We sell unmanned aircraft parts through dealers to mapping, inspection and aerial photography crews. They want a bare six-rotor airframe, to which they fit their own motors, electronics and battery.

1. Volume 400 a year. Works cost about 600 euros.
2. 1000 mm between opposite motor axes. Propellers up to 18 inches.
3. Payload 6 kg, take-off mass up to 12.5 kg, peak thrust 41 N per rotor.
4. Frame as shipped: 1750 g at most.
5. Motors are up to 58 mm in diameter, with four M3 screws on a 19 or 25 mm circle. Their speed controllers draw up to 37 A each at 22.2 V and need moving air.
6. One battery, 195 x 91 x 64 mm and 2.6 kg, rides inside and is changed without tools.
7. The flight controller (35 g, M3 on a 30.5 mm square) must be shielded from rotors turning at 4,100 to 5,700 rpm. A satellite receiver works inside the closed body.
8. For transport, body and landing gear fit a case of 600 x 600 x 450 mm inside. What is folded or removed for this is handled without tools, and cannot go back twisted or unconnected.
9. A payload 220 mm high and 200 mm wide hangs underneath, with a cable from inside.
10. A level landing at four times the take-off weight leaves no lasting bend.
11. It flies in light rain.
12. The pilot can tell the nose from a distance.
13. Dealers replace a broken rotor support or landing leg with hand tools.

We have a general machine shop with sheet, tube and paint work, and suppliers for castings, plastics, rubber, composites, turned parts, springs and electronics.

The designer's answer:

**Forty-one newtons at half a metre**

Six rotors evenly round a 1000 mm circle stand 500 mm apart. An 18 inch propeller is 457 mm, so its tips pass 43 mm from the next. Closing up two arms to clear a camera's view would eat that gap, so I keep 60 degrees all round.

Hover takes 12.5 x 9.81 / 6 = 20.4 N a rotor, and the peak is twice that. With 41 N at the motor axis, the moment 110 mm from the centre is 41 x 0.39 = 16 N m. Six of these moments meet in a body that must also be nearly hollow, because the battery fills its middle.

The frame is 1070 mm across and the case is 600, so the arms must fold or come off. A folding arm would flex its power leads at every fold and pass the thrust moment through a pin and a lock. A plug-in arm passes it through a round spigot, parts its leads at a connector, and is changed by hand when it breaks. I choose that.

**A soft shell with a stiff inside**

A moulded carbon shell would be lightest and stiffest. I reckon on three hours of hand work for each; at 40 euros an hour that is a fifth of the cost aim before any material. A rotationally moulded nylon shell comes out seamless, with its six stubs, for little labour. It is soft, though. Doubling its 1.6 mm wall would add about 0.4 kg, which the mass target cannot bear.

So the nylon keeps the rain out and ties things together, and routed phenolic laminate does the bracing. A 2 mm rib stands in the upright plane of each arm, bonded to a 2.5 mm floor plate below and, through the shell's skin, to a 2 mm hatch ring above. These lie 71 mm apart, so 16 N m becomes about 225 N in each. Routing needs no moulds, which suits 400 a year.

The arm is a 30 x 1 mm phenolic tube. At its screw holes it sees 41 x 210 = 8.6 N m on about 578 mm³, or 15 MPa. Carbon tube would be stiffer; I give that up for cost.

Each arm ends in an open pod, blow-moulded in polycarbonate; 2,400 a year carry a mould. Its mouth is 61 mm, 1.5 mm a side round the largest motor. The 3 mm motor plate is 66.9 mm across, wider than the mouth, but two windows narrow it to 53 mm one way. It goes in on edge, is turned level and is bonded. The speed controller sits below it in the downwash.

**Arms that bring their wires along**

A turned aluminium socket is bonded and screwed into each stub, and a plug into each arm. A 29 mm spigot and two clamped faces carry 41 x 0.228 = 9.3 N m. An M36 x 1.5 collar, captive on the arm, pulls them together in less than four turns.

The order of engagement matters. A key pin enters its keyway 11 mm from home, the three-pole connector meets at 7.7 mm, and the thread catches last. The contacts therefore never meet twisted. They are rated 60 A against 37 A. One O-ring seals the spigot, and a second under the collar keeps it from shaking loose.

Plus, minus and throttle wires run from a power board behind the battery, beside each rib, through its forked end and the coupling, to a socket in the pod's neck.

**One large pack under a round lid**

The pack lies across the craft on a 1.5 mm deck, between two stops that leave it 5 mm of play. Its top reaches into the hatch's rim. At the end of its play a corner is 109.9 mm from the centre, and a round 217 mm hatch has a radius of 108.5, so it would foul. I stretch the hatch to 225 mm along the pack, which leaves about 2 mm.

The satellite receiver rules out a metal or carbon lid, so the lid is thermoformed polycarbonate. Screws would need a tool at every battery change; instead it has a hinge in front and a half-turn catch behind. An aluminium ring inside keeps the rim flat on a foam seal that pushes with about 50 N. The catch takes roughly half of that and is rated 100 N.

The flight controller stands ahead of the pack on four silicone balls of 0.5 N/mm. With 40 g including its tray, that gives about 36 Hz. The slowest rotor turns at 68 Hz.

**Standing on two arches**

Four separate legs would each bring their root moment into the belly. At four times the weight a leg carries 123 N, and its skid is 190 mm outside the bolt: 23 N m. Two arches running right across carry that moment from side to side within the tube, and the belly feels mainly a push.

The tube is 12 x 1 mm. At the bolt hole its section modulus is about 58 mm³, so the stress is about 400 MPa. That rules out 6061 at 275 MPa and calls for 7075-T6 at about 500. Small saddles spread the push over the nylon. Clamped tees hold two bought carbon skids of 10 mm, 22 g each.

The four M3 gear bolts stand 10 mm below their nuts, on 140 x 76 mm, and the payload hangs there. Its 59 N goes up through the bolts into the floor plate, about 15 N each. Its cable leaves by a blind grommet.

**Through one hatch**

Hatch ring, ribs, floor plate, sockets, gear, board and deck are fitted in that order; the 208 mm floor plate and 214 mm deck both pass the opening. The sockets cure in a six-spoke jig, since no tool forms the stubs' bores. The gear cures standing on a flat table with its skids in place, which sets the tees' angles. Later, a key reaches the gear bolts through windows in the deck, so a dealer can slacken the tees, draw out the skids and take off an arch.

**Against the brief**

- Cost: not costed; parts, moulds and hours must be summed against the 600 euros before release. Moulded nylon, phenolic in place of carbon, and routed sheet serve it.
- Wheelbase and propellers: met, 1000 mm and 43 mm between tips.
- Payload: missed by 0.14 kg until the frame is lighter. 2.04 frame, 2.6 pack, 2 drives and controller, and 6 payload make 12.64 kg; a frame of 1.75 would make it 12.35. The 2 is my guess: the buyer's drives and controller may then weigh 2.15 kg, which the data sheet must state. Strength at 41 N a rotor is to be proof-tested.
- Frame mass: missed. I estimate 2.04 kg, 17% over. The pieces come to 1.87 kg, and the leads add 0.11: 6 m of power wire at about 17 g/m and 3 m of throttle wire at about 4. Paint on 0.46 m² at about 0.1 kg/m², with some 15 g of epoxy, adds 0.06. Power board, inlet, connectors and straps make up 0.14 kg of the frame; the six couplings are the first place to save. Before release at least 0.29 kg must come off the frame, with the scales to confirm 1750 g or less, and any lighter coupling must still carry the 9.3 N m. The couplings hold 0.37 kg of aluminium in all, so I have still to work out how much they can give, and what must come from shell, plates and lid. The model doesn't have this saving yet.
- Motor faces: met, both circles, up to 58 mm. Current: 6 x 37 = 222 A, within the inlet's 250 A; how warm board and leads get is to be measured. Controller cooling: to be tested.
- Battery: met, inside and changed by hand.
- Flight controller: its face is met; vibration and satellite reception are to be tested.
- Case: met, 544 x 520 x 403 mm with the arms off. Arms by hand, keyed and self-connecting: met.
- Payload room: met at rest, 246 mm from the bolts' ends to the floor and about 236 mm between the arches' knees. I estimate that the legs give about 17 mm at the hardest landing, which would leave 229 mm. Those 9 mm to spare rest on an estimate, so the drop test must measure them.
- Landing: not shown yet. The arch's 400 MPa stays under 500, but without the stress peak at the edge of the bolt hole, which has still to be worked out; arch, belly, saddles and tees are to be drop-tested.
- Rain: to be tested.
- Nose: two red arms in front, four white ones behind; visibility to be tested.
- Repair: met. Arms come off by hand, arches with key and spanner.

Two weak spots remain. The frame is soft: I estimate that a pod rises about 6 mm at full thrust and half that in hover. And the gear is weak fore and aft: its saddles and tees hold an estimated 85 N of drag, 0.7 of the weight. Both need testing before the first batch; if the gear gives way, it must get wider saddles and stronger tee clamps.

design.py (build123d, millimetres) builds the pieces and their assembly, and ends with product, the parts list, where each made piece names the folder of its shop programs. Its other words: bodies: what moves as one, the first standing still; joins: how the copies of a body hold; joints: a tree, each at 0 in the pose drawn; after: joints that move first; holds_by: the pair that keeps a setting, or hand, or load; stops: copies that meet at the end of a range; couples: gears, screws, belts and cables; cables: drawn only; order: each copy with the way it comes from, and how far; show: about six seconds of the product at work; comes_out: pulls right out; in_place: wound, tied or threaded where it sits; carries: the load of its use; yearly: how many are made in a year; spec: the ratings, loads, sizes and flows of such a product; tools: tool points with their payload. Part 1 of 2:

FILE: design.py
"""Six-arm multirotor airframe with plug-in arms, as sold: the buyer fits motors, speed controllers, flight controller and packs."""

import functools
import math

from build123d import *


# ---- Layout. The nose points to -y. Body pieces are drawn about the point where the six arm axes meet.
WHEELBASE = 1000
ARMS = 6
ARM_PITCH = 360 / ARMS
ARM_Z = 305  # arm axes over the floor
POD_X = WHEELBASE / 2
WALL = 1.6
BOND = 0.15  # epoxy gap
SOCKET_BOND = 0.3  # epoxy gap in a stub, whose bore no tool forms
M2_HOLE, M25_HOLE, M3_HOLE, M3_CLOSE = 2.2, 2.7, 3.4, 3.2

# ---- Body shell and lid
DOME_R, DOME_TOP = 170, 98
DOME_Z = DOME_TOP - DOME_R  # centre of the dome
SHOULDER_R = 52
SHOULDER_X = math.sqrt((DOME_R - SHOULDER_R) ** 2 - DOME_Z**2)
BODY_R = SHOULDER_X + SHOULDER_R
BELLY_DEPTH = 34
LEDGE_Z, SEAM = 41, 1
RIM_R = 2.5
HATCH_D, LIP_R, SEAT_R = 217, 124.6, 1.5  # inside the lip the top steps down at 45 degrees to a seat for the hatch ring
HATCH_L = 225  # along the pack, whose upper corners stand in the hatch's rim
HATCH_RING_T, HATCH_RING_LAND, HATCH_RING_PLAY = 2, 0.5, 0.6  # the hatch's stiff rim, flush with the lip; it carries seal and hinge
HATCH_RING_Z = LEDGE_Z - HATCH_RING_T
HATCH_RING_R = LIP_R - HATCH_RING_PLAY - HATCH_RING_LAND
STUB_D, NECK_D = 54, 38
STUB_ROOT, SWELL_X, NECK_X, STUB_END = 105, 178, 244, 260
STUB_BLEND = 24
STUB_TAPER = 2 * math.degrees(math.atan2((STUB_D - NECK_D) / 2, NECK_X - SWELL_X))  # where its two arcs meet
STUB_SCREW_X = 248
VENT_D, VENT_Y = 3, 14  # drain and barometer vent in the belly
GROMMET_D, GROMMET_BORE, GROMMET_LIP, GROMMET_SKIN, GROMMET_Y = 16, 11, 1.5, 0.5, -10  # way for the payload's leads
LID_WALL = 1.15
LID_Z = LEDGE_Z + SEAM
RING_BORE, RING_T, RING_LAND = HATCH_D, 2.5, 0.3  # the lid's stiff rim
RING_WEB, RING_WEB_W, RING_WEB_R, RING_PAD = 1.4, 9, 6, 60  # it is thinned but for a pad of 60 degrees at the hinge
SEAL_T, SEAL_W = 5.5, 5  # one unbroken ring inside hinge and catch; the hatch ring squeezes it by 27%, with 50 N

# ---- Arm and pod, drawn about the rotor axis
TUBE_D, TUBE_WALL, TUBE_START = 30, 1, 279
ARM_SCREW_X = 290
ARM_SHANK_D = TUBE_D - 2 * (TUBE_WALL + BOND)  # what is bonded into either end of the tube
POD_D, POD_CROWN, POD_TOP, POD_DEPTH, POD_EDGE, POD_BLEND = 70, 85, 25, 22, 4, 4
POD_WALL, POD_OUTLET = 1.4, 55
POD_MOUTH = 61  # the rim is milled out, and stays clear of a 58 mm motor when the pod bends under thrust
POD_NECK_X = -39  # the tube ends where the blend runs out; the joint is filled and painted over
POD_SHANK_L = 18
POD_END_X, POD_RIVET_X = POD_NECK_X - POD_SHANK_L, POD_NECK_X - POD_SHANK_L / 2
BULKHEAD_X = POD_END_X - BOND
POD_SOCKET_Z = -4.5  # the speed controller's plug and its leads pass under the motor plate
PLATE_T = 3
PLATE_D = POD_D - 2 * (POD_WALL + BOND)
PLATE_HUB, PLATE_BORE, PLATE_WINDOW, PLATE_CORNER = 36, 10, 76, 2.5  # the window is in degrees
MOTOR_CIRCLES, MOTOR_HOLE = (19, 25), 3.2  # the usual 19 and 25 mm four-screw M3 motor faces
TIE_CIRCLE, TIE_STEP, TIE_HOLE = 52, 34, 2.5

# ---- Arm coupling, drawn along x from the face where socket and plug meet
JOINT_X = 272
THREAD_D, THREAD_PITCH = 36, 1.5  # M36 x 1.5, 6H/6g
THREAD_PLAY = 0.15  # off the socket's pitch diameter; the anodising of both parts takes back 0.05
THREAD_TURNS = 4
THREAD_L, RELIEF_D, RELIEF_L = 7.5, 33.5, 3
LEAD_IN = 0.5
SOCKET_FLANGE_D = 39
WEB_T = 1.5  # carries a connector
SOCKET_L = 31.5
SOCKET_SHANK_D = NECK_D - 2 * (WALL + SOCKET_BOND)
SOCKET_SEAT = STUB_END + BOND - JOINT_X
SOCKET_WAIST_D, SOCKET_WAIST, SOCKET_TAIL_X = 30.5, (-21, -15), -27  # it is bonded on two lands
SPIGOT_D, SPIGOT_L, SPIGOT_PLAY = 29, 17, 0.08
TIP_D, TIP_X, TIP_PLAY, TIP_RAMP = 28, -12.5, 0.15, 1  # the spigot's tip is smaller, so that its O-ring passes the keyway untouched
PLUG_FLANGE_D, PLUG_FLANGE_T, PLUG_NECK_D = 33.6, 2.5, 29.2
PLUG_L, PLUG_BORE = 27, 23.5
PLUG_WAIST_D, PLUG_WAIST = 25.5, (10, 15)
PLUG_TAIL_BORE, PLUG_TAIL_X = 25.7, 21  # thin behind the screws, so that the bond ends softly
PLUG_SEAT = TUBE_START - JOINT_X
ORING_D, ORING_CORD, GROOVE_X, GROOVE_W = 25.5, 1.5, -15.7, 2
KEY_D, KEY_L, KEY_X, KEY_TOP, KEY_PRESS = 2.5, 4, -10, 15.7, 0.02  # it enters 11 mm from home, the connector 7.7 and the thread 5
KEYWAY_W, KEYWAY_L, KEYWAY_TOP = 2.58, 12, 15.9
KEYWAY_FLARE_D, KEYWAY_FLARE_Z = 5.4, 14  # a countersink at its mouth gathers an arm that is 5 degrees off
COLLAR_RING_CORD = 2  # lies in the thread relief and keeps the collar from shaking loose
SLEEVE_SCREWS, SLEEVE_THREAD = 4, 2
COLLAR_D, COLLAR_START, COLLAR_NOSE = 42, -10.2, 3.5
COLLAR_END = PLUG_SEAT - 0.2  # captive between the plug's flange and the arm's end
COLLAR_BORE, COLLAR_ROOM_D = 29.35, 37.1  # the skirt squeezes the collar's ring by a tenth; rings and thread run in silicone grease
COLLAR_THREAD_X = -THREAD_TURNS * THREAD_PITCH
FLUTES, FLUTE_D, FLUTE_DEPTH, COLLAR_BAND = 24, 5, 0.8, 4
FLUTE_R = COLLAR_D / 2 + FLUTE_D / 2 - FLUTE_DEPTH

# ---- Three-pole snap-in connector with 4 mm contacts (plus, signal, minus)
CONN_W, CONN_H, CONN_TAIL, CONN_RIM, CONN_RIM_T = 19, 8, 5, 1, 2
CONN_NOSE, CONN_SHROUD, CONN_PIN, CONN_PITCH, CONN_LEAD_IN = 8, 1, 4, 5.5, 0.4
CONN_SOCKET_L, CONN_PLUG_L = 12.7, 17
CONN_KEY = (0.7, 1.2)
CONN_BARB, CONN_BARB_W = 0.7, 4
CONN_FLOAT = 0.3  # all round in its window, so that the contacts find each other
CONN_WINDOW = (CONN_W + 2 * CONN_FLOAT, CONN_H + 2 * CONN_FLOAT)

# ---- Bracing and deck
FLOOR_Z = WALL - BELLY_DEPTH
FLOOR_D, FLOOR_T, FLOOR_BORE = 208, 2.5, 130
FLOOR_TOP = FLOOR_Z + FLOOR_T
RIB_T, RIB_FOOT, RIB_STEP, RIB_END, RIB_CORNER = 2, 90, 110, 228, 3  # one in the upright plane of each arm
RIB_SLOT_W = RIB_T + 0.2
RIB_FORK_X, RIB_FORK_W = 202, 22  # the leads pass through its fork to the socket
RIB_HOLES = [((132, 1), 30), ((163, 0), 24), ((188, 0), 18)]
POST_CIRCLE, POST_COUNT, POST_ANGLE, POST_L, POST_D = 194, 4, 45, 5, 6
DECK_D, DECK_T = 214, 1.5
DECK_Z = FLOOR_TOP + POST_L
DECK_TOP = DECK_Z + DECK_T
PACK_L, PACK_W, PACK_PLAY = 195, 91, 5  # one six-cell 25 Ah pack, 64 high, lies across the deck, lower than the lid's seal; a second has no room
STOP_W, STOP_H, STOP_T, STOP_TENON, STOP_CORNER = 36, 10, 3, 20, 3
STOP_X = (PACK_L + PACK_PLAY + STOP_T) / 2
STRAP_X, STRAP_W, STRAP_T, STRAP_SLOT = 40, 20, 1, (22, 4)
STRAP_SLOT_Y = (PACK_W + STRAP_SLOT[1]) / 2 + 1
BOLT_WINDOW, DECK_CORNER, DECK_GAP = (20, 32), 4, 2
DECK_BORE, DECK_VENT_D, DECK_VENT_X, DECK_HOLE_D, DECK_HOLE_X = 64, 40, 62, 32, 45
TRAY_W, TRAY_Y, TRAY_CORNER, TRAY_BORE = 52, -76, 5, 24
DAMPER_SQUARE, DAMPER_D, DAMPER_L, DAMPER_WALL, DAMPER_NECK, DAMPER_BEAD, DAMPER_BEAD_T = 42, 10, 7, 0.8, 5, 7, 1.5
CONTROLLER_SQUARE = 30.5  # the usual M3 flight controller face
TRAY_Z = DECK_TOP + DAMPER_L
M3_SINK, M2_SINK = 6.8, 4.5

# ---- Power board, which stands in the open behind the pack, and leads
BOARD_Y, BOARD_L, BOARD_W, BOARD_T, BOARD_CORNER, BOARD_HOLE = 80, 100, 48, 2, 4, 3.2
SPACER_SPOTS, SPACER_L = [(-22, 97), (22, 97), (0, 72)], 12
BOARD_Z = FLOOR_TOP + SPACER_L
BOARD_TOP = BOARD_Z + BOARD_T
OUTLET_PITCH, OUTLET_ROW, POWER_HOLE, SIGNAL_HOLE, POWER_WIRE, SIGNAL_WIRE = 19, 19, 2.8, 1, 2.9, 1.5
INLET_Y, INLET_PITCH, INLET_PIN, INLET_STUD, INLET_HOLE = 87, 17, 10, 6, 6.3
INLET_W, INLET_H, INLET_L, INLET_SHROUD, INLET_DEPTH = 34, 16, 26, 1.5, 16
CLIP_R, CLIP_L, CLIP_W, CLIP_T, CLIP_GAP = 95, 10, 18, 0.8, 3
LEAD_Y = 11  # an arm's leads lie beside its rib

# ---- Hinge, drawn about its pin, and catch
HINGE_Y = -127
HINGE_L, HINGE_LEAF, HINGE_T, KNUCKLE_D, HINGE_PIN = 24, 13, 2, 3.4, 1.5
HINGE_Z = LEDGE_Z + HINGE_T
HINGE_HOLE_X, HINGE_HOLE_Y = 8, 10.5
LID_OPENS = 189.5  # it swings right over and lies on the two front stubs
HINGE_GAP = HINGE_L + 1
RING_Z = HINGE_Z + HINGE_T
NOTCH_H = RING_Z - LID_Z + 0.3
CATCH_ANGLE, KEEPER_ANGLE = 51, 43.5  # down the dome from its top, at the rivets
CATCH_T, CATCH_W, CATCH_L, CATCH_RIVET_Y, CATCH_POST = 0.8, 20, 6, 7.5, 2.4
KNOB_D, KNOB_Z, KNOB_TOP, KNOB_CROWN, KNOB_HUB, KNOB_OPENS = 10, 3, 7.5, 1.8, 3.2, 180
KNOB_GRIPS, KNOB_GRIP_D = 12, 1
CAM_R, CAM_THROW, CAM_TOP = 3.9, 0.7, 5.5  # an eccentric groove under the knob takes the keeper's stud and draws the lid down on its seal
GATE_X, GATE_W, GATE_FLARE = 1.4, 3.2, 30  # the notch that lets the stud out; it faces aft when shut
KEEPER_W, KEEPER_BACK, KEEPER_RIVET_Y, KEEPER_TIP = 17, 3.5, 4.5, 2.2
STUD_D, STUD_TOP = 1.5, 4.4
STUD_X = CAM_R - CAM_THROW - STUD_D / 2
RIVET_D, RIVET_HOLE, RIVET_HEAD, RIVET_SAG = 2.4, 2.5, 5, 0.1  # the sag is that of a curved wall under the rivet

# ---- Landing gear. An arch is drawn upright, from the middle of its top.
ARCH_D, ARCH_WALL, SKID_D, SKID_WALL = 12, 1, 10, 1
ARCH_Y, ARCH_SPLAY = 38, 6
ARCH_FLAT, KNEE_R, KNEE_ANGLE, BOW_R, BOW_ANGLE = 76, 90, 30, 260, 49  # the knee is rolled to 7.5 diameters, which the hard alloy bears
SKID_L = 516
GEAR_BOLT_X, GEAR_BOLT_L = 70, 30
SADDLE_L, SADDLE_W, SADDLE_H, SADDLE_CROWN = 12, 20, 4, 1.5  # between belly and arch at each bolt
EYE_D, EYE_W, EYE_BORE, JAW_TIP = 15, 9, 10.15, -3.5
TEE_SHOULDER, TEE_SPIGOT_L, TEE_SPIGOT_D, TEE_NECK_D = 12, 20, 9.8, 9.4
TEE_SLIT, TEE_SLIT_END, TEE_FLAT_Z = 2, 21, 5.5
TEE_SCREW_Z, TEE_SEAT_X, TEE_SEAT_D = 8.5, 4.5, 5
SKID_PLUG_T, SKID_PLUG_L, SKID_PLUG_RIB = 2, 8, 0.25
SKID_Z = SKID_D / 2
ARCH_Z = ARM_Z - BELLY_DEPTH - SADDLE_CROWN - ARCH_D / 2
GEAR_WASHER, HINGE_WASHER = (7, 3.2, 0.5), (5, 2.2, 0.3)  # outside, bore, height

# ---- ISO 7380 and ISO 10642: head diameter, head height and key; pitches
BUTTON_HEADS = {2: (3.5, 1.1, 1.3), 2.5: (4.7, 1.4, 1.5), 3: (5.7, 1.65, 2)}
SUNK_HEADS = {2: (4.48, 1.24, 1.3), 3: (6.72, 1.86, 2)}
NUTS, THIN_NUTS = {2: (4, 1.6), 3: (5.5, 2.4)}, {3: (5.5, 1.5)}  # ISO 4032, ISO 4035
PITCHES = {2: 0.4, 2.5: 0.45, 3: 0.5}

ON_BASE = (Align.CENTER, Align.CENTER, Align.MIN)
HANGING = (Align.CENTER, Align.CENTER, Align.MAX)


def sin(degrees):
    return math.sin(math.radians(degrees))


def cos(degrees):
    return math.cos(math.radians(degrees))


def tan(degrees):
    return math.tan(math.radians(degrees))


def polar(radius, degrees):
    return radius * cos(degrees), radius * sin(degrees)


def dome_radius(z, inset=0):
    return math.sqrt((DOME_R - inset) ** 2 - (z - DOME_Z) ** 2)


def shoulder_point(inset):
    """Where the dome runs into the shoulder."""
    k = (DOME_R - inset) / (DOME_R - SHOULDER_R)
    return SHOULDER_X * k, DOME_Z * (1 - k)


def dome_seat(angle):
    """The plane that touches the dome on its rear meridian; its x points up the slope."""
    normal = Vector(0, sin(angle), cos(angle))
    return Plane(Vector(0, 0, DOME_Z) + normal * DOME_R, x_dir=(0, -cos(angle), sin(angle)), z_dir=normal)


def screw_seats(x, diameter):
    """Four places round an arm's axis (top, side, bottom, side), with z outward."""
    return [Pos(x, 0, 0) * Rot(k * 360 / SLEEVE_SCREWS, 0, 0) * Pos(0, 0, diameter / 2) for k in range(SLEEVE_SCREWS)]


def square(side, y=0):
    return [(i * side / 2, y + j * side / 2) for i in (-1, 1) for j in (-1, 1)]


SIDES = (-1, 1)
ARM_ANGLES = [k * ARM_PITCH for k in range(ARMS)]
POSTS = [polar(POST_CIRCLE / 2, POST_ANGLE + k * 360 / POST_COUNT) for k in range(POST_COUNT)]
OUTLETS = [(k * OUTLET_PITCH, BOARD_Y + row * OUTLET_ROW, row) for k, row in ((2, -1), (2, 1), (-2, 1), (-2, -1), (-1, -1), (1, -1))]  # arm by arm; the front row's leads pass under the deck
LEAD_SIDES = [math.copysign(LEAD_Y, x) for x, _, _ in OUTLETS]
CLIPS = [Rot(0, 0, a) * Pos(CLIP_R, side, FLOOR_TOP) for a, side, (_, _, row) in zip(ARM_ANGLES, LEAD_SIDES, OUTLETS) if row < 0]
DAMPERS = square(DAMPER_SQUARE, TRAY_Y)
GEAR_BOLTS = [(i * GEAR_BOLT_X, j * ARCH_Y) for j in SIDES for i in SIDES]
ARCH_HOLES = [Rot(ARCH_SPLAY, 0, 0) * Pos(i * GEAR_BOLT_X, 0, ARCH_D / 2) for i in SIDES]  # upright once the arch is splayed
BELLY_HOLES = [*[(spot, M3_HOLE) for spot in GEAR_BOLTS], ((0, VENT_Y), VENT_D), ((0, GROMMET_Y), GROMMET_D)]
STUB_SCREWS = [Rot(0, 0, a) * seat for a in ARM_ANGLES for seat in screw_seats(STUB_SCREW_X, NECK_D)]
HINGE_SCREWS = [(i * HINGE_HOLE_X, HINGE_Y + HINGE_HOLE_Y) for i in SIDES]
DECK_VENTS = [(i * DECK_VENT_X, 0) for i in SIDES]
DECK_HOLES = [(i * DECK_HOLE_X, TRAY_Y) for i in (-1, 0, 1)]
STOP_SPOTS = [(i * STOP_X, 0) for i in SIDES]
STRAP_SLOTS = [(i * STRAP_X, j * STRAP_SLOT_Y) for i in SIDES for j in SIDES]
MOTOR_HOLES = [polar(d / 2, 45 * n + 90 * k) for n, d in enumerate(MOTOR_CIRCLES) for k in range(4)]
TIE_HOLES = [polar(TIE_CIRCLE / 2, 90 * i + TIE_STEP * k) for i in SIDES for k in (-1, 0, 1)]
RING_R = dome_radius(RING_Z + RING_LAND, LID_WALL + BOND)
CATCH_SEAT, KEEPER_SEAT = dome_seat(CATCH_ANGLE), dome_seat(KEEPER_ANGLE)
CATCH_RIVETS = [CATCH_SEAT.location * Pos(0, i * CATCH_RIVET_Y, 0) for i in SIDES]
KEEPER_RIVETS = [KEEPER_SEAT.location * Pos(0, i * KEEPER_RIVET_Y, 0) for i in SIDES]
POD_RIVET = Pos(POD_RIVET_X, 0, -TUBE_D / 2) * Rot(180, 0, 0)

LEG_ANGLE = KNEE_ANGLE + BOW_ANGLE
BOW_END_X = ARCH_FLAT + KNEE_R * sin(KNEE_ANGLE) + BOW_R * (sin(LEG_ANGLE) - sin(KNEE_ANGLE))
BOW_END_DROP = KNEE_R * (1 - cos(KNEE_ANGLE)) + BOW_R * (cos(KNEE_ANGLE) - cos(LEG_ANGLE))
SKID_DROP = (ARCH_Z - SKID_Z) / cos(ARCH_SPLAY)
LEG_L = (SKID_DROP - BOW_END_DROP) / sin(LEG_ANGLE) - TEE_SHOULDER
SKID_X = BOW_END_X + (LEG_L + TEE_SHOULDER) * cos(LEG_ANGLE)
FOOT_Y = ARCH_Y + SKID_DROP * sin(ARCH_SPLAY)
EYE_TILT = math.degrees(math.asin(sin(ARCH_SPLAY) * sin(LEG_ANGLE)))  # the skid against the square to the leg


# ---------------------------------------------------------------- shells


def body_profile(inset):
    """Half the section of the round body, inset from its painted skin."""
    ledge, seat, belly, shift = LEDGE_Z - inset, HATCH_RING_Z - inset, inset - BELLY_DEPTH, inset * tan(45 / 2)
    rim, lip, foot = (dome_radius(ledge, inset), ledge), (LIP_R + shift, ledge), (LIP_R + shift - HATCH_RING_T, seat)
    widest, heel = (BODY_R - inset, 0), (BODY_R - BELLY_DEPTH, belly)
    with BuildSketch() as profile:
        with BuildLine():
            Polyline(rim, lip, foot, (0, seat), (0, belly), heel)
            RadiusArc(heel, widest, belly)
            RadiusArc(widest, shoulder_point(inset), inset - SHOULDER_R)
            RadiusArc(shoulder_point(inset), rim, inset - DOME_R)
        make_face()
        for corner, radius in ((rim, RIM_R - inset), (lip, RIM_R - inset), (foot, SEAT_R + inset)):
            fillet(profile.vertices().sort_by_distance(corner)[0], radius)
    return profile.sketch


def stub_profile(inset, end):
    """Half the section of a bottle-shaped stub."""
    swell, neck = (SWELL_X, STUB_D / 2 - inset), (NECK_X, NECK_D / 2 - inset)
    waist = ((SWELL_X + NECK_X) / 2 - inset * sin(STUB_TAPER), (STUB_D + NECK_D) / 4 - inset * cos(STUB_TAPER))
    with BuildSketch() as profile:
        with BuildLine():
            Polyline(swell, (STUB_ROOT, swell[1]), (STUB_ROOT, 0), (end, 0), (end, neck[1]), neck)
            TangentArc(neck, waist, tangent=(-1, 0))
            TangentArc(swell, waist, tangent=(1, 0))
        make_face()
    return profile.sketch


@functools.cache
def body_form(inset, stub_end):
    """The solid body with its stubs."""
    body_half, stub_half = body_profile(inset), stub_profile(inset, stub_end)
    with BuildPart() as stub:
        with BuildSketch(Plane.XZ):
            add(stub_half)
        revolve(axis=Axis.X)
    with BuildPart() as form:
        with BuildSketch(Plane.XZ):
            add(body_half)
        revolve(axis=Axis.Z)
        with PolarLocations(0, ARMS):
            add(stub.part)
        roots = [e for e in form.edges().filter_by(GeomType.BSPLINE) if math.hypot(e.center().X, e.center().Y) < BODY_R + 1]
        fillet(roots, STUB_BLEND + inset)
    return form.part


def make_body_shell():
    """One seamless hollow moulding, from a mould that parts in the arms' plane. Hatch and stub ends are routed open, and the holes drilled in a jig."""
    outside, inside = body_form(0, STUB_END), body_form(WALL, STUB_END + 1)
    with BuildPart() as shell:
        add(outside)
        add(inside, mode=Mode.SUBTRACT)
        with BuildSketch(Plane.XY.offset(HATCH_RING_Z)):
            SlotOverall(HATCH_L, HATCH_D)
        extrude(amount=2 * WALL, both=True, mode=Mode.SUBTRACT)
        with Locations(*STUB_SCREWS, *[(x, y, HATCH_RING_Z) for x, y in HINGE_SCREWS]):
            Hole(M2_HOLE / 2, 2 * WALL)
        with Locations(*CATCH_RIVETS):
            Hole(RIVET_HOLE / 2, 2 * WALL)
        for (x, y), d in BELLY_HOLES:
            with Locations((x, y, FLOOR_Z)):
                Hole(d / 2, 2 * WALL)
    return shell.part


def make_hatch_ring():
    """The thrust presses the heads of the six ribs inward against it. Its bevel centres it in the body's seat."""
    with BuildPart() as ring:
        with BuildSketch():
            Circle(HATCH_RING_R)
            SlotOverall(HATCH_L, HATCH_D, mode=Mode.SUBTRACT)
        extrude(amount=HATCH_RING_T)
        chamfer(ring.edges().group_by(Axis.Z)[0].sort_by(SortBy.LENGTH)[-1], HATCH_RING_T - HATCH_RING_LAND)
        with Locations(*HINGE_SCREWS):
            Hole(M2_HOLE / 2)
    return ring.part


def make_lid():
    with BuildPart() as lid:
        with BuildSketch(Plane.XZ):
            with Locations((0, DOME_Z)):
                Circle(DOME_R)
                Circle(DOME_R - LID_WALL, mode=Mode.SUBTRACT)
            with Locations((0, LID_Z)):
                Rectangle(DOME_R, DOME_R, align=Align.MIN, mode=Mode.INTERSECT)
        revolve(axis=Axis.Z)
        with BuildSketch(Plane.XY.offset(LID_Z)):  # notch for the hinge
            with Locations((0, HINGE_Y)):
                Rectangle(HINGE_GAP, 2 * HINGE_LEAF)
        extrude(amount=NOTCH_H, mode=Mode.SUBTRACT)
        with Locations(*KEEPER_RIVETS):
            Cylinder(RIVET_HOLE / 2, 4 * LID_WALL, mode=Mode.SUBTRACT)
    return lid.part


def make_arm():
    """Its holes clock the plug at one end and the pod at the other."""
    with BuildPart() as arm:
        with BuildSketch(Plane.YZ.offset(TUBE_START - POD_X)):
            Circle(TUBE_D / 2)
            Circle(TUBE_D / 2 - TUBE_WALL, mode=Mode.SUBTRACT)
        extrude(amount=POD_X + POD_NECK_X - TUBE_START)
        with Locations(*screw_seats(ARM_SCREW_X - POD_X, TUBE_D)):
            Hole(M2_HOLE / 2, 2 * TUBE_WALL)
        with Locations(POD_RIVET):
            Hole(RIVET_HOLE / 2, 2 * TUBE_WALL)
    return arm.part


def pod_form(inset, top, end):
    """The solid barrel with its neck, and the shank that goes into the tube, inset from the painted skin."""
    neck, shank = TUBE_D / 2 - inset, ARM_SHANK_D / 2 - inset
    with BuildPart() as form:
        with BuildSketch(Plane.XZ) as barrel:
            with Locations((POD_D / 2 - POD_CROWN, 0)):
                Circle(POD_CROWN - inset)
            with Locations((0, inset - POD_DEPTH)):
                Rectangle(POD_D, top + POD_DEPTH - inset, align=Align.MIN, mode=Mode.INTERSECT)
            fillet(barrel.vertices().group_by(Axis.Y)[0].sort_by(Axis.X)[-1], POD_EDGE - inset)
        revolve(axis=Axis.Z)
        with BuildSketch(Plane.XY):
            Polygon((0, 0), (0, neck), (POD_NECK_X + inset, neck), (POD_NECK_X, shank), (end, shank), (end, 0), align=None)
        revolve(axis=Axis.X)
        fillet([e for e in form.edges().filter_by(GeomType.BSPLINE) if e.center().X < 0], POD_BLEND + inset)
    return form.part


def make_pod():
    """One seamless hollow moulding, blown through its shank in black and painted outside only. Mouth and outlet are cut open."""
    outside, inside = pod_form(0, POD_TOP, POD_END_X), pod_form(POD_WALL, POD_TOP + 1, POD_END_X - 1)
    with BuildPart() as pod:
        add(outside)
        add(inside, mode=Mode.SUBTRACT)
        with Locations((0, 0, POD_WALL - POD_DEPTH)):
            Hole(POD_OUTLET / 2, 2 * POD_WALL)
        with Locations((0, 0, POD_TOP)):
            Hole(POD_MOUTH / 2, 3 * POD_WALL)
        with Locations(POD_RIVET):
            Hole(RIVET_HOLE / 2, 3 * POD_WALL)
    return pod.part


# ---------------------------------------------------------------- plates


def make_motor_plate():
    """The two windows pass leads and air, and let it through the pod's mouth on edge. Turned level it is wider than the mouth, and is bonded with a fillet on each face."""
    with BuildPart() as plate:
        with BuildSketch() as outline:
            Circle(PLATE_D / 2)
            with PolarLocations(0, 2):
                Polygon((0, 0), polar(PLATE_D, -PLATE_WINDOW / 2), polar(PLATE_D, PLATE_WINDOW / 2), align=None, mode=Mode.SUBTRACT)
            Circle(PLATE_HUB / 2)
            fillet([v for v in outline.vertices() if abs(v.Y) > 1 and math.hypot(v.X, v.Y) < PLATE_HUB / 2 + 1], PLATE_CORNER)
        extrude(amount=PLATE_T)
        Hole(PLATE_BORE / 2)
        with Locations(*MOTOR_HOLES):
            Hole(MOTOR_HOLE / 2)
        with Locations(*TIE_HOLES):
            Hole(TIE_HOLE / 2)
    return plate.part


def make_pod_bulkhead():
    """Drawn flat, with x upward. It carries the pod's socket and shuts the arm against rain."""
    with BuildPart() as bulkhead:
        with BuildSketch():
            Circle(ARM_SHANK_D / 2)
            with Locations((POD_SOCKET_Z, 0)):
                SlotOverall(*CONN_WINDOW, rotation=90, mode=Mode.SUBTRACT)
        extrude(amount=WEB_T)
    return bulkhead.part


def make_floor_plate():
    """It ties the feet of the six ribs together, and backs the gear bolts."""
    with BuildPart() as plate:
        with BuildSketch():
            Circle(FLOOR_D / 2)
            Circle(FLOOR_BORE / 2, mode=Mode.SUBTRACT)
            with PolarLocations(FLOOR_D / 2, ARMS):
                SlotCenterToCenter(FLOOR_D - 2 * RIB_FOOT, RIB_SLOT_W, mode=Mode.SUBTRACT)
        extrude(amount=FLOOR_T)
        with Locations(*GEAR_BOLTS):
            Hole(M3_HOLE / 2)
        with Locations(*[Pos(x, y, 0) * Rot(180, 0, 0) for x, y in POSTS + SPACER_SPOTS]):
            CounterSinkHole(M3_HOLE / 2, M3_SINK / 2, counter_sink_angle=90)
    return plate.part


def make_rib():
    """Drawn flat: x is the radius in the body, y the height. It is pushed out along its stub into a bed of epoxy, and leads the arm's moment
    into hatch ring and floor plate. The deck lies on its step."""
    inset = WALL + BOND
    head = HATCH_RING_Z - inset
    body_half, stub_half = body_profile(inset), stub_profile(inset, STUB_END)
    with BuildPart() as rib:
        with BuildSketch() as outline:
            add(stub_half)
            mirror(about=Plane.XZ)
            add(body_half)
            for side, (x, z), radius in ((1, (0, DOME_Z), DOME_R), (-1, (BODY_R - BELLY_DEPTH, 0), BELLY_DEPTH)):  # the stub's blends into dome and belly
                rise = side * (STUB_D / 2 + STUB_BLEND)
                centre = (x + math.sqrt((radius + STUB_BLEND) ** 2 - (rise - z) ** 2), rise)
                Polygon(*[(x, z), (centre[0], 0), centre][::side], align=None)
                with Locations(centre):
                    Circle(STUB_BLEND + inset, mode=Mode.SUBTRACT)
            Polygon((RIB_FOOT, -BELLY_DEPTH), (RIB_END, -BELLY_DEPTH), (RIB_END, head), (RIB_STEP, head), (RIB_STEP, DECK_Z), (RIB_FOOT, DECK_Z), align=None, mode=Mode.INTERSECT)
            fillet([outline.vertices().sort_by_distance((RIB_STEP, z))[0] for z in (DECK_Z, head)], RIB_CORNER)
            with Locations((RIB_END, 0)):
                SlotOverall(2 * (RIB_END - RIB_FORK_X), RIB_FORK_W, mode=Mode.SUBTRACT)
            for spot, d in RIB_HOLES:
                with Locations(spot):
                    Circle(d / 2, mode=Mode.SUBTRACT)
        extrude(amount=RIB_T)
    return rib.part


def make_deck():
    """The power board stands in its notch. The windows pass a key for the gear bolts."""
    with BuildPart() as deck:
        with BuildSketch() as outline:
            Circle(DECK_D / 2)
            with Locations((0, BOARD_Y - BOARD_W / 2 - DECK_GAP)):
                Rectangle(BOARD_L + 2 * DECK_GAP, DECK_D, align=(Align.CENTER, Align.MIN), mode=Mode.SUBTRACT)
            fillet(outline.vertices().filter_by(lambda v: v.Y > 1), DECK_CORNER)
            for d, spots in ((DECK_BORE, [(0, 0)]), (DECK_VENT_D, DECK_VENTS), (DECK_HOLE_D, DECK_HOLES), (DAMPER_NECK, DAMPERS)):
                with Locations(*spots):
                    Circle(d / 2, mode=Mode.SUBTRACT)
            with Locations(*GEAR_BOLTS):
                RectangleRounded(*BOLT_WINDOW, DECK_CORNER, mode=Mode.SUBTRACT)
            with Locations(*STRAP_SLOTS):
                SlotCenterToCenter(*STRAP_SLOT, mode=Mode.SUBTRACT)
            with Locations(*STOP_SPOTS):
                SlotCenterToCenter(STOP_TENON, STOP_T + 0.2, rotation=90, mode=Mode.SUBTRACT)
        extrude(amount=DECK_T)
        with Locations(*POSTS):
            Hole(M3_HOLE / 2)
    return deck.part


def make_pack_stop():
    """Drawn flat, with its shoulders on y = 0 and its tenon below."""
    with BuildPart() as stop:
        with BuildSketch() as outline:
            Rectangle(STOP_W, STOP_H, align=(Align.CENTER, Align.MIN))
            fillet(outline.vertices().group_by(Axis.Y)[-1], STOP_CORNER)
            Rectangle(STOP_TENON, DECK_T, align=(Align.CENTER, Align.MAX))
            with Locations(*[(i * (STOP_TENON + STOP_CORNER) / 2, 0) for i in SIDES]):  # relief for the cutter
                Circle(STOP_CORNER / 2, mode=Mode.SUBTRACT)
        extrude(amount=STOP_T)
    return stop.part


def make_controller_tray():
    with BuildPart() as tray:
        with BuildSketch():
            RectangleRounded(TRAY_W, TRAY_W, TRAY_CORNER)
            Circle(TRAY_BORE / 2, mode=Mode.SUBTRACT)
        extrude(amount=DECK_T)
        with Locations(*square(DAMPER_SQUARE)):
            Hole(DAMPER_NECK / 2)
        with Locations(*square(CONTROLLER_SQUARE)):
            Hole(M3_HOLE / 2)
    return tray.part


def outlet_spot(outlet, pole):
    """Solder point of an arm's lead: pole -1 is plus, 0 the signal, 1 minus."""
    x, y, row = outlet
    return x - row * pole * CONN_PITCH, y


def make_power_board():
    with BuildPart() as board:
        with BuildSketch():
            with Locations((0, BOARD_Y)):
                RectangleRounded(BOARD_L, BOARD_W, BOARD_CORNER)
        extrude(amount=BOARD_T)
        with Locations(*SPACER_SPOTS):
            Hole(BOARD_HOLE / 2)
        with Locations(*[(i * INLET_PITCH / 2, INLET_Y) for i in SIDES]):
            Hole(INLET_HOLE / 2)
        with Locations(*[outlet_spot(outlet, pole) for outlet in OUTLETS for pole in SIDES]):
            Hole(POWER_HOLE / 2)
        with Locations(*[outlet_spot(outlet, 0) for outlet in OUTLETS]):
            Hole(SIGNAL_HOLE / 2)
    return board.part


def make_lid_ring():
    """Its bevel is bonded inside the lid. It keeps the rim round against the seal, and takes the hinge so that no screw shows."""
    with BuildPart() as ring:
        with BuildSketch():
            Circle(RING_R)
            Circle(RING_BORE / 2, mode=Mode.SUBTRACT)
        extrude(amount=RING_T)
        chamfer(ring.edges().group_by(Axis.Z)[-1].sort_by(SortBy.LENGTH)[-1], RING_T - RING_LAND)
        with BuildSketch(Plane.XY.offset(RING_WEB)):
            with BuildLine(mode=Mode.PRIVATE) as web:
                CenterArc((0, 0), RING_BORE / 2 + RING_WEB_W - RING_WEB_R, RING_PAD / 2 - 90, 360 - RING_PAD)
            SlotArc(web.edge(), 2 * RING_WEB_R)
        extrude(amount=RING_T, mode=Mode.SUBTRACT)
        with Locations(*HINGE_SCREWS):
            Hole(2 / 2)  # M2
    return ring.part


def make_lid_seal():
    """Soft closed-cell EPDM (14 kPa at a quarter), self-adhesive, as it is when free. Its push keeps the keeper's stud tight in the knob."""
    with BuildPart() as seal:
        with BuildSketch():
            SlotOverall(HATCH_L + 2 * SEAL_W, HATCH_D + 2 * SEAL_W)
            SlotOverall(HATCH_L, HATCH_D, mode=Mode.SUBTRACT)
        extrude(amount=SEAL_T)
    return seal.part


# ---------------------------------------------------------------- coupling


def make_arm_socket():
    web = WEB_T - SOCKET_L
    relief = -THREAD_L - RELIEF_L
    with BuildPart() as socket:
        with BuildSketch() as section:
            Polygon((-SOCKET_L, 0), (web, 0), (web, TIP_D / 2), (TIP_X - TIP_RAMP, TIP_D / 2), (TIP_X, SPIGOT_D / 2),
                    (0, SPIGOT_D / 2), (0, THREAD_D / 2), (-THREAD_L, THREAD_D / 2), (-THREAD_L, RELIEF_D / 2), (relief, RELIEF_D / 2),
                    (relief, SOCKET_FLANGE_D / 2), (SOCKET_SEAT, SOCKET_FLANGE_D / 2), (SOCKET_SEAT, SOCKET_SHANK_D / 2),
                    (SOCKET_TAIL_X, SOCKET_SHANK_D / 2), (SOCKET_TAIL_X, SOCKET_WAIST_D / 2), (-SOCKET_L, SOCKET_WAIST_D / 2), align=None)
            for corner, size in (((0, SPIGOT_D / 2), LEAD_IN), ((0, THREAD_D / 2), 2 * LEAD_IN), ((SOCKET_TAIL_X, SOCKET_SHANK_D / 2), LEAD_IN)):
                chamfer(section.vertices().sort_by_distance(corner)[0], size)
            with Locations((SOCKET_WAIST[0], SOCKET_WAIST_D / 2)):
                Rectangle(SOCKET_WAIST[1] - SOCKET_WAIST[0], SOCKET_SHANK_D, align=Align.MIN, mode=Mode.SUBTRACT)
        revolve(axis=Axis.X)
        with BuildSketch(Plane.YZ.offset(-SOCKET_L)):
            SlotOverall(*CONN_WINDOW)
        extrude(amount=WEB_T, mode=Mode.SUBTRACT)
        Box(KEYWAY_L, KEYWAY_W, KEYWAY_TOP, align=(Align.MAX, Align.CENTER, Align.MIN), mode=Mode.SUBTRACT)
        with Locations(Pos(0, 0, KEYWAY_FLARE_Z) * Rot(0, -90, 0)):
            Cone(KEYWAY_FLARE_D / 2, 0, KEYWAY_FLARE_D / 2, align=ON_BASE, mode=Mode.SUBTRACT)
        with Locations(*screw_seats(STUB_SCREW_X - JOINT_X, SOCKET_SHANK_D)):
            Hole(SLEEVE_THREAD / 2, SOCKET_SHANK_D / 4)
    return socket.part


def make_arm_plug():
    spigot, tip, step = (SPIGOT_D - SPIGOT_PLAY) / 2, (TIP_D - TIP_PLAY) / 2, TIP_X + TIP_PLAY
    with BuildPart() as plug:
        with BuildSketch() as section:
            Polygon((0, 0), (WEB_T, 0), (WEB_T, PLUG_BORE / 2), (PLUG_TAIL_X, PLUG_BORE / 2),
                    (PLUG_TAIL_X, PLUG_TAIL_BORE / 2), (PLUG_L, PLUG_TAIL_BORE / 2), (PLUG_L, ARM_SHANK_D / 2),
                    (PLUG_SEAT, ARM_SHANK_D / 2), (PLUG_SEAT, PLUG_NECK_D / 2), (PLUG_FLANGE_T, PLUG_NECK_D / 2), (PLUG_FLANGE_T, PLUG_FLANGE_D / 2),
                    (0, PLUG_FLANGE_D / 2), (0, spigot), (step + LEAD_IN, spigot), (step, tip), (-SPIGOT_L, tip), (-SPIGOT_L, PLUG_BORE / 2), (0, PLUG_BORE / 2), align=None)
            ends = section.vertices().group_by(Axis.X)
            chamfer([*ends[0], ends[-1].sort_by(Axis.Y)[-1]], LEAD_IN)
            for (start, end), d in (((GROOVE_X, GROOVE_X + GROOVE_W), ORING_D), (PLUG_WAIST, PLUG_WAIST_D)):
                with Locations((start, d / 2)):
                    Rectangle(end - start, SPIGOT_D, align=Align.MIN, mode=Mode.SUBTRACT)
        revolve(axis=Axis.X)
        with BuildSketch(Plane.YZ):
            SlotOverall(*CONN_WINDOW)
        extrude(amount=WEB_T, mode=Mode.SUBTRACT)
        with Locations((KEY_X, 0, spigot)):
            Hole((KEY_D - KEY_PRESS) / 2, KEY_L)
        with Locations(*screw_seats(ARM_SCREW_X - JOINT_X, ARM_SHANK_D)):
            Hole(SLEEVE_THREAD / 2, ARM_SHANK_D / 4)
    return plug.part


def make_collar():
    relief = PLUG_FLANGE_T - RELIEF_L
    with BuildPart() as collar:
        with BuildSketch() as section:
            Polygon((COLLAR_START, COLLAR_ROOM_D / 2), (COLLAR_THREAD_X, COLLAR_ROOM_D / 2), (COLLAR_THREAD_X, THREAD_D / 2), (relief, THREAD_D / 2),
                    (relief, COLLAR_ROOM_D / 2), (PLUG_FLANGE_T, COLLAR_ROOM_D / 2), (PLUG_FLANGE_T, COLLAR_BORE / 2), (COLLAR_END, COLLAR_BORE / 2),
                    (COLLAR_END, COLLAR_D / 2), (COLLAR_START, COLLAR_D / 2), align=None)
            chamfer(section.vertices().group_by(Axis.X)[-1].sort_by(Axis.Y)[-1], COLLAR_NOSE)
            chamfer([*section.vertices().group_by(Axis.X)[0], section.vertices().group_by(Axis.Y)[0].sort_by(Axis.X)[0]], LEAD_IN)
        revolve(axis=Axis.X)
        with BuildSketch(Plane.YZ.offset(COLLAR_START + COLLAR_BAND)):
            with PolarLocations(FLUTE_R, FLUTES):
                Circle(FLUTE_D / 2)
        extrude(amount=COLLAR_END - COLLAR_START, mode=Mode.SUBTRACT)
    return collar.part


# ---------------------------------------------------------------- landing gear


def make_arch():
    """Its flat top lies in two saddles under the belly, and one bolt goes through it at each."""
    with BuildPart() as arch:
        with BuildLine(Plane.XZ) as path:
            top = Line((-ARCH_FLAT, 0), (ARCH_FLAT, 0))
            for side, end in zip(SIDES, (top @ 0, top @ 1)):
                knee = JernArc(end, Vector(side, 0, 0), KNEE_R, -side * KNEE_ANGLE)
                bow = JernArc(knee @ 1, knee % 1, BOW_R, -side * BOW_ANGLE)
                leg = Line(bow @ 1, bow @ 1 + bow % 1 * LEG_L)
        centre_line = Wire(path.line.edges())
        with BuildSketch(Plane(centre_line @ 0, z_dir=centre_line % 0)):
            Circle(ARCH_D / 2)
            Circle(ARCH_D / 2 - ARCH_WALL, mode=Mode.SUBTRACT)
        sweep(path=centre_line)
        with Locations(*ARCH_HOLES):
            Hole(M3_CLOSE / 2, 2 * ARCH_D)
    return arch.part


def make_gear_saddle():
    """Drawn with its cradle up. Its flat back spreads the bolt's pull over the belly, and keeps the arch from rocking fore and aft."""
    with BuildPart() as saddle:
        Box(SADDLE_L, SADDLE_W, SADDLE_H, align=ON_BASE)
        with Locations((0, 0, SADDLE_CROWN + ARCH_D / 2)):
            Cylinder(ARCH_D / 2, SADDLE_L, rotation=(0, 90, 0), mode=Mode.SUBTRACT)
        Hole(M3_CLOSE / 2)
    return saddle.part


def make_skid():
    with BuildPart() as skid:
        with BuildSketch(Plane.XZ):
            Circle(SKID_D / 2)
            Circle(SKID_D / 2 - SKID_WALL, mode=Mode.SUBTRACT)
        extrude(amount=SKID_L / 2, both=True)
    return skid.part


def make_skid_tee():
    """Two jaws that one screw draws shut on the skid. Only the solid end of the spigot, along z, is bonded in the leg, so that the jaws spring over their whole neck."""
    with BuildPart() as tee:
        Sphere(EYE_D / 2)
        split(bisect_by=Plane.XY.offset(JAW_TIP))
        Cylinder(ARCH_D / 2, TEE_SHOULDER, align=ON_BASE)
        Cylinder(TEE_NECK_D / 2, TEE_SLIT_END, align=ON_BASE)
        with Locations((0, 0, TEE_SLIT_END)):
            Cylinder(TEE_SPIGOT_D / 2, TEE_SHOULDER + TEE_SPIGOT_L - TEE_SLIT_END, align=ON_BASE)
        chamfer(tee.edges().group_by(Axis.Z)[-1], LEAD_IN)
        with Locations(Rot(EYE_TILT, 0, 0)):
            with Locations(*[(0, i * (EYE_W + EYE_D) / 2, TEE_FLAT_Z) for i in SIDES]):
                Box(2 * EYE_D, EYE_D, 2 * EYE_D, align=HANGING, mode=Mode.SUBTRACT)
            Cylinder(EYE_BORE / 2, 2 * EYE_D, rotation=(90, 0, 0), mode=Mode.SUBTRACT)
        Box(TEE_SLIT, 2 * EYE_D, 2 * TEE_SLIT_END, mode=Mode.SUBTRACT)
        with Locations(Pos(TEE_SEAT_X, 0, TEE_SCREW_Z) * Rot(0, 90, 0)):
            Cylinder(TEE_SEAT_D / 2, ARCH_D, align=ON_BASE, mode=Mode.SUBTRACT)
            Hole(M25_HOLE / 2, TEE_SEAT_X)
            Hole(2.5 / 2, ARCH_D)  # M2.5
    return tee.part


# ---------------------------------------------------------------- bought parts


def make_button_screw(d, length):
    head, high, key = BUTTON_HEADS[d]
    with BuildPart() as screw:
        with BuildSketch(Plane.XZ):
            with BuildLine():
                tip = 0.12 * d
                edge = Polyline((0.4 * d, high), (0, high), (0, -length), (d / 2 - tip, -length), (d / 2, tip - length), (d / 2, 0), (head / 2, 0), (head / 2, 0.15 * high))
                RadiusArc(edge @ 1, edge @ 0, -0.6 * head)
            make_face()
        revolve(axis=Axis.Z)
        with BuildSketch(Plane.XY.offset(high)):
            RegularPolygon(key / 2, 6, major_radius=False)
        extrude(amount=-0.6 * high, mode=Mode.SUBTRACT)
    return screw.part


def make_sunk_screw(d, length):
    head, high, key = SUNK_HEADS[d]
    with BuildPart() as screw:
        Cylinder(d / 2, length, align=HANGING)
        chamfer(screw.edges().group_by(Axis.Z)[0], 0.1 * d)
        Cone(d / 2, head / 2, high, align=HANGING)
        with BuildSketch():
            RegularPolygon(key / 2, 6, major_radius=False)
        extrude(amount=-0.7 * high, mode=Mode.SUBTRACT)
    return screw.part


def make_nut(d, sizes=NUTS):
    flats, high = sizes[d]
    with BuildPart() as nut:
        with BuildSketch():
            RegularPolygon(flats / 2, 6, major_radius=False)
            Circle(d / 2, mode=Mode.SUBTRACT)
        extrude(amount=high)
    return nut.part


def make_sleeve(outside, bore, length):
    """Washers and round spacers."""
    with BuildPart() as sleeve:
        Cylinder(outside / 2, length, align=ON_BASE)
        Hole(bore / 2)
    return sleeve.part


def make_key_pin():
    with BuildPart() as pin:
        Cylinder(KEY_D / 2, KEY_L, align=ON_BASE)
        chamfer(pin.edges().filter_by(GeomType.CIRCLE), KEY_D / 10)
    return pin.part


def make_ring(inside, cord):
    """O-rings, as they are when free."""
    with BuildPart() as ring:
        Torus((inside + cord) / 2, cord / 2)
    return ring.part


def make_rivet(grip):
    """As set."""
    with BuildPart() as rivet:
        Cylinder(RIVET_HEAD / 2, 1, align=ON_BASE)
        fillet(rivet.edges().group_by(Axis.Z)[-1], 0.8)
        Cylinder(RIVET_D / 2, grip + RIVET_SAG, align=HANGING)
        with Locations((0, 0, -grip - RIVET_SAG)):
            Cone(0.55 * RIVET_D, 0.73 * RIVET_D, RIVET_D, align=HANGING)
        with Locations((0, 0, 1)):
            Hole(0.3 * RIVET_D, 0.7)
    return rivet.part


def connector_body(length):
    """What both halves share: the rim bears on z = 0, the solder end goes through the web, and two barbs spring out behind it."""
    with BuildPart() as body:
        with BuildSketch(Plane.XY.offset(-CONN_TAIL)):
            SlotOverall(CONN_W, CONN_H, rotation=90)
        extrude(amount=CONN_TAIL + length)
        with BuildSketch():
            SlotOverall(CONN_W + 2 * CONN_RIM, CONN_H + 2 * CONN_RIM, rotation=90)
        extrude(amount=CONN_RIM_T)
        with BuildSketch(Plane.XZ):
            with Locations((0, -WEB_T - 0.2)):
                Trapezoid(CONN_H + 2 * CONN_BARB, CONN_TAIL / 2, 90 - math.degrees(math.atan2(CONN_BARB, CONN_TAIL / 2)), rotation=180, align=(Align.CENTER, Align.MIN))
        extrude(amount=CONN_BARB_W / 2, both=True)
    return body.part

def make_connector_socket():
    with BuildPart() as socket:
        add(connector_body(CONN_SOCKET_L))
        with BuildSketch(Plane.XY.offset(CONN_SOCKET_L)):
            SlotOverall(CONN_W - 2 * CONN_SHROUD - 0.3, CONN_H - 2 * CONN_SHROUD - 0.3, rotation=90)
            with Locations((CONN_SHROUD - CONN_H / 2, CONN_PITCH / 2)):
                Rectangle(2 * CONN_KEY[0] + 0.3, CONN_KEY[1] + 0.3, mode=Mode.SUBTRACT)
        extrude(amount=CONN_NOSE)
        chamfer(socket.edges().group_by(Axis.Z)[-1], CONN_LEAD_IN)
        with Locations((0, 0, CONN_SOCKET_L + CONN_NOSE)), GridLocations(0, CONN_PITCH, 1, 3):
            Hole(CONN_PIN / 2 + 0.05, CONN_NOSE)
    return socket.part


def make_connector_plug():
    with BuildPart() as plug:
        add(connector_body(CONN_PLUG_L))
        with BuildSketch(Plane.XY.offset(CONN_PLUG_L)):
            SlotOverall(CONN_W - 2 * CONN_SHROUD, CONN_H - 2 * CONN_SHROUD, rotation=90)
            with Locations((CONN_H / 2 - CONN_SHROUD, CONN_PITCH / 2)):
                Rectangle(2 * CONN_KEY[0], CONN_KEY[1], mode=Mode.SUBTRACT)
        extrude(amount=-CONN_NOSE, mode=Mode.SUBTRACT)
        chamfer(plug.faces().sort_by(Axis.Z)[-1].inner_wires()[0].edges(), CONN_LEAD_IN)
        with Locations((0, 0, CONN_PLUG_L - CONN_NOSE)), GridLocations(0, CONN_PITCH, 1, 3):
            Cylinder(CONN_PIN / 2, CONN_NOSE - 1, align=ON_BASE)
    return plug.part


def make_battery_inlet():
    with BuildPart() as inlet:
        with BuildSketch() as shell:
            Rectangle(INLET_W, INLET_H)
            chamfer(shell.vertices().group_by(Axis.X)[-1], INLET_H / 4)  # the key, at the minus pole
        extrude(amount=INLET_L)
        with BuildSketch(Plane.XY.offset(INLET_L)):
            offset(shell.sketch, -INLET_SHROUD)
        extrude(amount=-INLET_DEPTH, mode=Mode.SUBTRACT)
        with GridLocations(INLET_PITCH, 0, 2, 1):
            Cylinder(INLET_PIN / 2, INLET_L - INLET_SHROUD, align=ON_BASE)
            Cylinder(INLET_STUD / 2, 2 * BOARD_T, align=HANGING)
    return inlet.part


def make_damper():
    """A hollow ball between two plates, with a neck and a bead that buttons through each."""
    with BuildPart() as damper:
        Sphere(DAMPER_D / 2)
        Cylinder(DAMPER_D, DAMPER_L, mode=Mode.INTERSECT)
        Cylinder(DAMPER_NECK / 2, DAMPER_L + 2 * DECK_T)
        with Locations(*[Rot(turn, 0, 0) * Pos(0, 0, DAMPER_L / 2 + DECK_T) for turn in (0, 180)]):
            Cone(DAMPER_BEAD / 2, DAMPER_NECK / 2, DAMPER_BEAD_T, align=ON_BASE)
        with BuildPart(mode=Mode.SUBTRACT):
            Sphere(DAMPER_D / 2 - DAMPER_WALL)
            Cylinder(DAMPER_D, DAMPER_L - 2 * DAMPER_WALL, mode=Mode.INTERSECT)
        Hole(DAMPER_NECK / 2 - DAMPER_WALL)
    return damper.part


def make_grommet():
    """Its skin keeps the rain out until the buyer pierces it."""
    with BuildPart() as grommet:
        Cylinder(GROMMET_D / 2 + GROMMET_LIP, WALL + 2 * GROMMET_LIP)
        fillet(grommet.edges().filter_by(GeomType.CIRCLE), GROMMET_LIP / 2)
        Cylinder(GROMMET_D, WALL, mode=Mode.SUBTRACT)
        Cylinder(GROMMET_D / 2, WALL)
        Hole(GROMMET_BORE / 2)
        Cylinder(GROMMET_D / 2, GROMMET_SKIN)
    return grommet.part


def make_battery_strap():
    """Drawn tight round the deck between two slots, until a pack goes under it."""
    span = 2 * STRAP_SLOT_Y - STRAP_SLOT[1]
    with BuildPart() as strap:
        with BuildSketch(Plane.YZ):
            with Locations((0, DECK_T / 2)):
                RectangleRounded(span + 2 * STRAP_T, DECK_T + 2 * STRAP_T, STRAP_T)
                Rectangle(span, DECK_T, mode=Mode.SUBTRACT)
        extrude(amount=STRAP_W / 2, both=True)
    return strap.part


def make_wire_clip():
    with BuildPart() as clip:
        Box(CLIP_L, CLIP_W, CLIP_GAP + 2 * CLIP_T, align=ON_BASE)
        with Locations((0, CLIP_T, CLIP_T)):
            Box(CLIP_L, CLIP_W, CLIP_GAP, align=ON_BASE, mode=Mode.SUBTRACT)
        with Locations((0, (CLIP_W - CLIP_T) / 2, CLIP_GAP)):  # the catch at its open end
            Box(CLIP_L, CLIP_T, 2 * CLIP_T, align=ON_BASE)
    return clip.part


def make_skid_plug():
    bore = SKID_D / 2 - SKID_WALL
    with BuildPart() as plug:
        Cylinder(SKID_D / 2, SKID_PLUG_T, align=ON_BASE)
        fillet(plug.edges().group_by(Axis.Z)[-1], SKID_PLUG_T / 2)
        Cylinder(bore - 2 * SKID_PLUG_RIB, SKID_PLUG_L, align=HANGING)
        with Locations(*[(0, 0, -k * SKID_PLUG_L / 4) for k in (1, 2, 3)]):
            Cone(bore - SKID_PLUG_RIB, bore + SKID_PLUG_RIB, SKID_PLUG_L / 4, align=HANGING)
    return plug.part


def hinge_leaf(side, own_knuckles):
    """The leaf below (-1) or above (1) the pin."""
    knuckle = HINGE_L / 3
    with BuildPart() as leaf:
        with BuildSketch(Plane.YZ):
            with BuildLine():
                Polyline((0, 0), (HINGE_LEAF, 0), (HINGE_LEAF, side * HINGE_T), (HINGE_T / 2, side * HINGE_T), close=True)
            make_face()
        extrude(amount=HINGE_L / 2, both=True)
        for k in (-1, 0, 1):
            with Locations(Pos(k * knuckle, 0, 0) * Rot(0, 90, 0)):
                if k in own_knuckles:
                    Cylinder(KNUCKLE_D / 2, knuckle - 0.1)
                else:
                    Cylinder(KNUCKLE_D / 2 + 0.1, knuckle + 0.1, mode=Mode.SUBTRACT)
        Cylinder(HINGE_PIN / 2 + (0.02 if side > 0 else -0.005), HINGE_L, rotation=(0, 90, 0), mode=Mode.SUBTRACT)
        with Locations(*[Pos(i * HINGE_HOLE_X, HINGE_HOLE_Y, 0) * Rot(180 * (side > 0), 0, 0) for i in SIDES]):
            CounterSinkHole(M2_HOLE / 2, M2_SINK / 2, counter_sink_angle=90)
    return leaf.part


def make_hinge_body_leaf():
    return hinge_leaf(-1, SIDES)


def make_hinge_lid_leaf():
    return hinge_leaf(1, (0,))


def make_hinge_pin():
    with BuildPart() as pin:
        Cylinder(HINGE_PIN / 2, HINGE_L, rotation=(0, 90, 0))
        chamfer(pin.edges().filter_by(GeomType.CIRCLE), 0.2)
    return pin.part


def make_catch_base():
    with BuildPart() as base:
        with BuildSketch():
            SlotOverall(CATCH_W, CATCH_L, rotation=90)
        extrude(amount=CATCH_T)
        Cylinder(CATCH_POST / 2, KNOB_TOP - KNOB_CROWN, align=ON_BASE)
        with Locations(*[(0, i * CATCH_RIVET_Y) for i in SIDES]):
            Hole(RIVET_HOLE / 2)
    return base.part


def make_catch_knob():
    """Half a turn brings its notch round to the keeper's stud, and the lid is free. A detent on its post keeps it shut or open."""
    flare = KNOB_D * tan(GATE_FLARE)
    with BuildPart() as knob:
        with BuildSketch(Plane.XY.offset(KNOB_Z)):
            Circle(KNOB_D / 2)
        extrude(amount=KNOB_TOP - KNOB_Z)
        fillet(knob.edges().group_by(Axis.Z)[-1], KNOB_CROWN)
        with BuildSketch(Plane.XY.offset(KNOB_Z)):
            with Locations((-CAM_THROW, 0)):
                Circle(CAM_R)
            Circle(KNOB_HUB / 2, mode=Mode.SUBTRACT)
        extrude(amount=CAM_TOP - KNOB_Z, mode=Mode.SUBTRACT)
        with BuildSketch():
            Polygon((-GATE_X, -GATE_W / 2), (-GATE_X, GATE_W / 2), (-GATE_X - KNOB_D, GATE_W / 2 + flare), (-GATE_X - KNOB_D, -GATE_W / 2 - flare), align=None)
        extrude(amount=KNOB_TOP, mode=Mode.SUBTRACT)
        with BuildSketch(Plane.XY.offset(KNOB_TOP - KNOB_CROWN)):
            with PolarLocations(KNOB_D / 2, KNOB_GRIPS):
                Circle(KNOB_GRIP_D / 2)
        extrude(amount=KNOB_TOP, mode=Mode.SUBTRACT)
        Cylinder(CATCH_POST / 2 + 0.03, KNOB_TOP - KNOB_CROWN, align=ON_BASE, mode=Mode.SUBTRACT)
    return knob.part


def make_catch_keeper():
    """A triangular plate that reaches over the seam; the stud on its tip stands under the knob."""
    stud = KEEPER_SEAT.location.inverse() * CATCH_SEAT.location * Pos(STUD_X, 0, STUD_TOP)
    tip = stud.position.X + (stud.position.Z - CATCH_T) * tan(CATCH_ANGLE - KEEPER_ANGLE)
    with BuildPart() as keeper:
        with BuildSketch() as plate:
            Polygon((KEEPER_BACK, -KEEPER_W / 2), (KEEPER_BACK, KEEPER_W / 2), (0, KEEPER_W / 2), (tip, KEEPER_TIP / 2), (tip, -KEEPER_TIP / 2), (0, -KEEPER_W / 2), align=None)
            fillet(plate.vertices().group_by(Axis.X)[-1], KEEPER_TIP)
            with Locations((tip, 0)):
                Circle(KEEPER_TIP / 2)
            with Locations(*[(0, i * KEEPER_RIVET_Y) for i in SIDES]):
                Circle(RIVET_HOLE / 2, mode=Mode.SUBTRACT)
        extrude(amount=CATCH_T)
        with Locations(stud):
            Cylinder(STUD_D / 2, stud.position.Z - CATCH_T / 2, align=HANGING)
    return keeper.part


# ---------------------------------------------------------------- places

HUB = Pos(0, 0, ARM_Z)
FLIP = Rot(180, 0, 0)
OUTWARD, INWARD = Rot(0, 90, 0), Rot(0, -90, 0)
SPOKES = [HUB * Rot(0, 0, a) for a in ARM_ANGLES]
JOINTS = [spoke * Pos(JOINT_X, 0, 0) for spoke in SPOKES]
PODS = [spoke * Pos(POD_X, 0, 0) for spoke in SPOKES]
FRONT_ARMS = 2
HINGE = HUB * Pos(0, HINGE_Y, HINGE_Z)
CATCH = HUB * CATCH_SEAT.location
ARCHES = [Rot(0, 0, turn) * Pos(0, -ARCH_Y, ARCH_Z) * Rot(-ARCH_SPLAY, 0, 0) for turn in (0, 180)]


def tee_place(turn, side):
    up_the_leg = Vector(-side * cos(LEG_ANGLE), sin(LEG_ANGLE) * sin(ARCH_SPLAY), sin(LEG_ANGLE) * cos(ARCH_SPLAY))
    return Rot(0, 0, turn) * Plane((side * SKID_X, -FOOT_Y, SKID_Z), x_dir=Vector(0, 1, 0).cross(up_the_leg), z_dir=up_the_leg).location


TEES = [tee_place(turn, side) for turn in (0, 180) for side in SIDES]

if __name__ == "__main__":
    arm, plug, socket, collar = make_arm(), make_arm_plug(), make_arm_socket(), make_collar()
    pod, bulkhead, motor_plate, rib, pack_stop = make_pod(), make_pod_bulkhead(), make_motor_plate(), make_rib(), make_pack_stop()
    saddle, arch, skid, tee, skid_plug = make_gear_saddle(), make_arch(), make_skid(), make_skid_tee(), make_skid_plug()
    female, male, key_pin = make_connector_socket(), make_connector_plug(), make_key_pin()
    o_ring, collar_ring = make_ring(ORING_D, ORING_CORD), make_ring(RELIEF_D, COLLAR_RING_CORD)
    post, spacer = make_sleeve(POST_D, 3, POST_L), make_sleeve(POST_D, 3, SPACER_L)
    gear_washer, hinge_washer = make_sleeve(*GEAR_WASHER), make_sleeve(*HINGE_WASHER)
    gear_nut, hinge_nut, deck_nut = make_nut(3, THIN_NUTS), make_nut(2), make_nut(3)
    damper, strap, clip = make_damper(), make_battery_strap(), make_wire_clip()
    rivet, catch_rivet, pod_rivet = make_rivet(CATCH_T + LID_WALL), make_rivet(CATCH_T + WALL + RIVET_SAG), make_rivet(TUBE_WALL + BOND + POD_WALL)
    socket_screw, plug_screw = make_button_screw(SLEEVE_THREAD, 5), make_button_screw(SLEEVE_THREAD, 4)
    tee_screw, gear_bolt = make_button_screw(2.5, 10), make_button_screw(3, GEAR_BOLT_L)
    board_screw, floor_screw, deck_screw = make_button_screw(3, 6), make_sunk_screw(3, 8), make_sunk_screw(3, 12)
    hinge_screw, ring_screw = make_sunk_screw(2, 8), make_sunk_screw(2, 5)

    assembly = Compound(children=[
        HUB * make_body_shell(),  # Body shell-1
        HUB * Pos(0, 0, HATCH_RING_Z) * make_hatch_ring(),  # Hatch ring-1
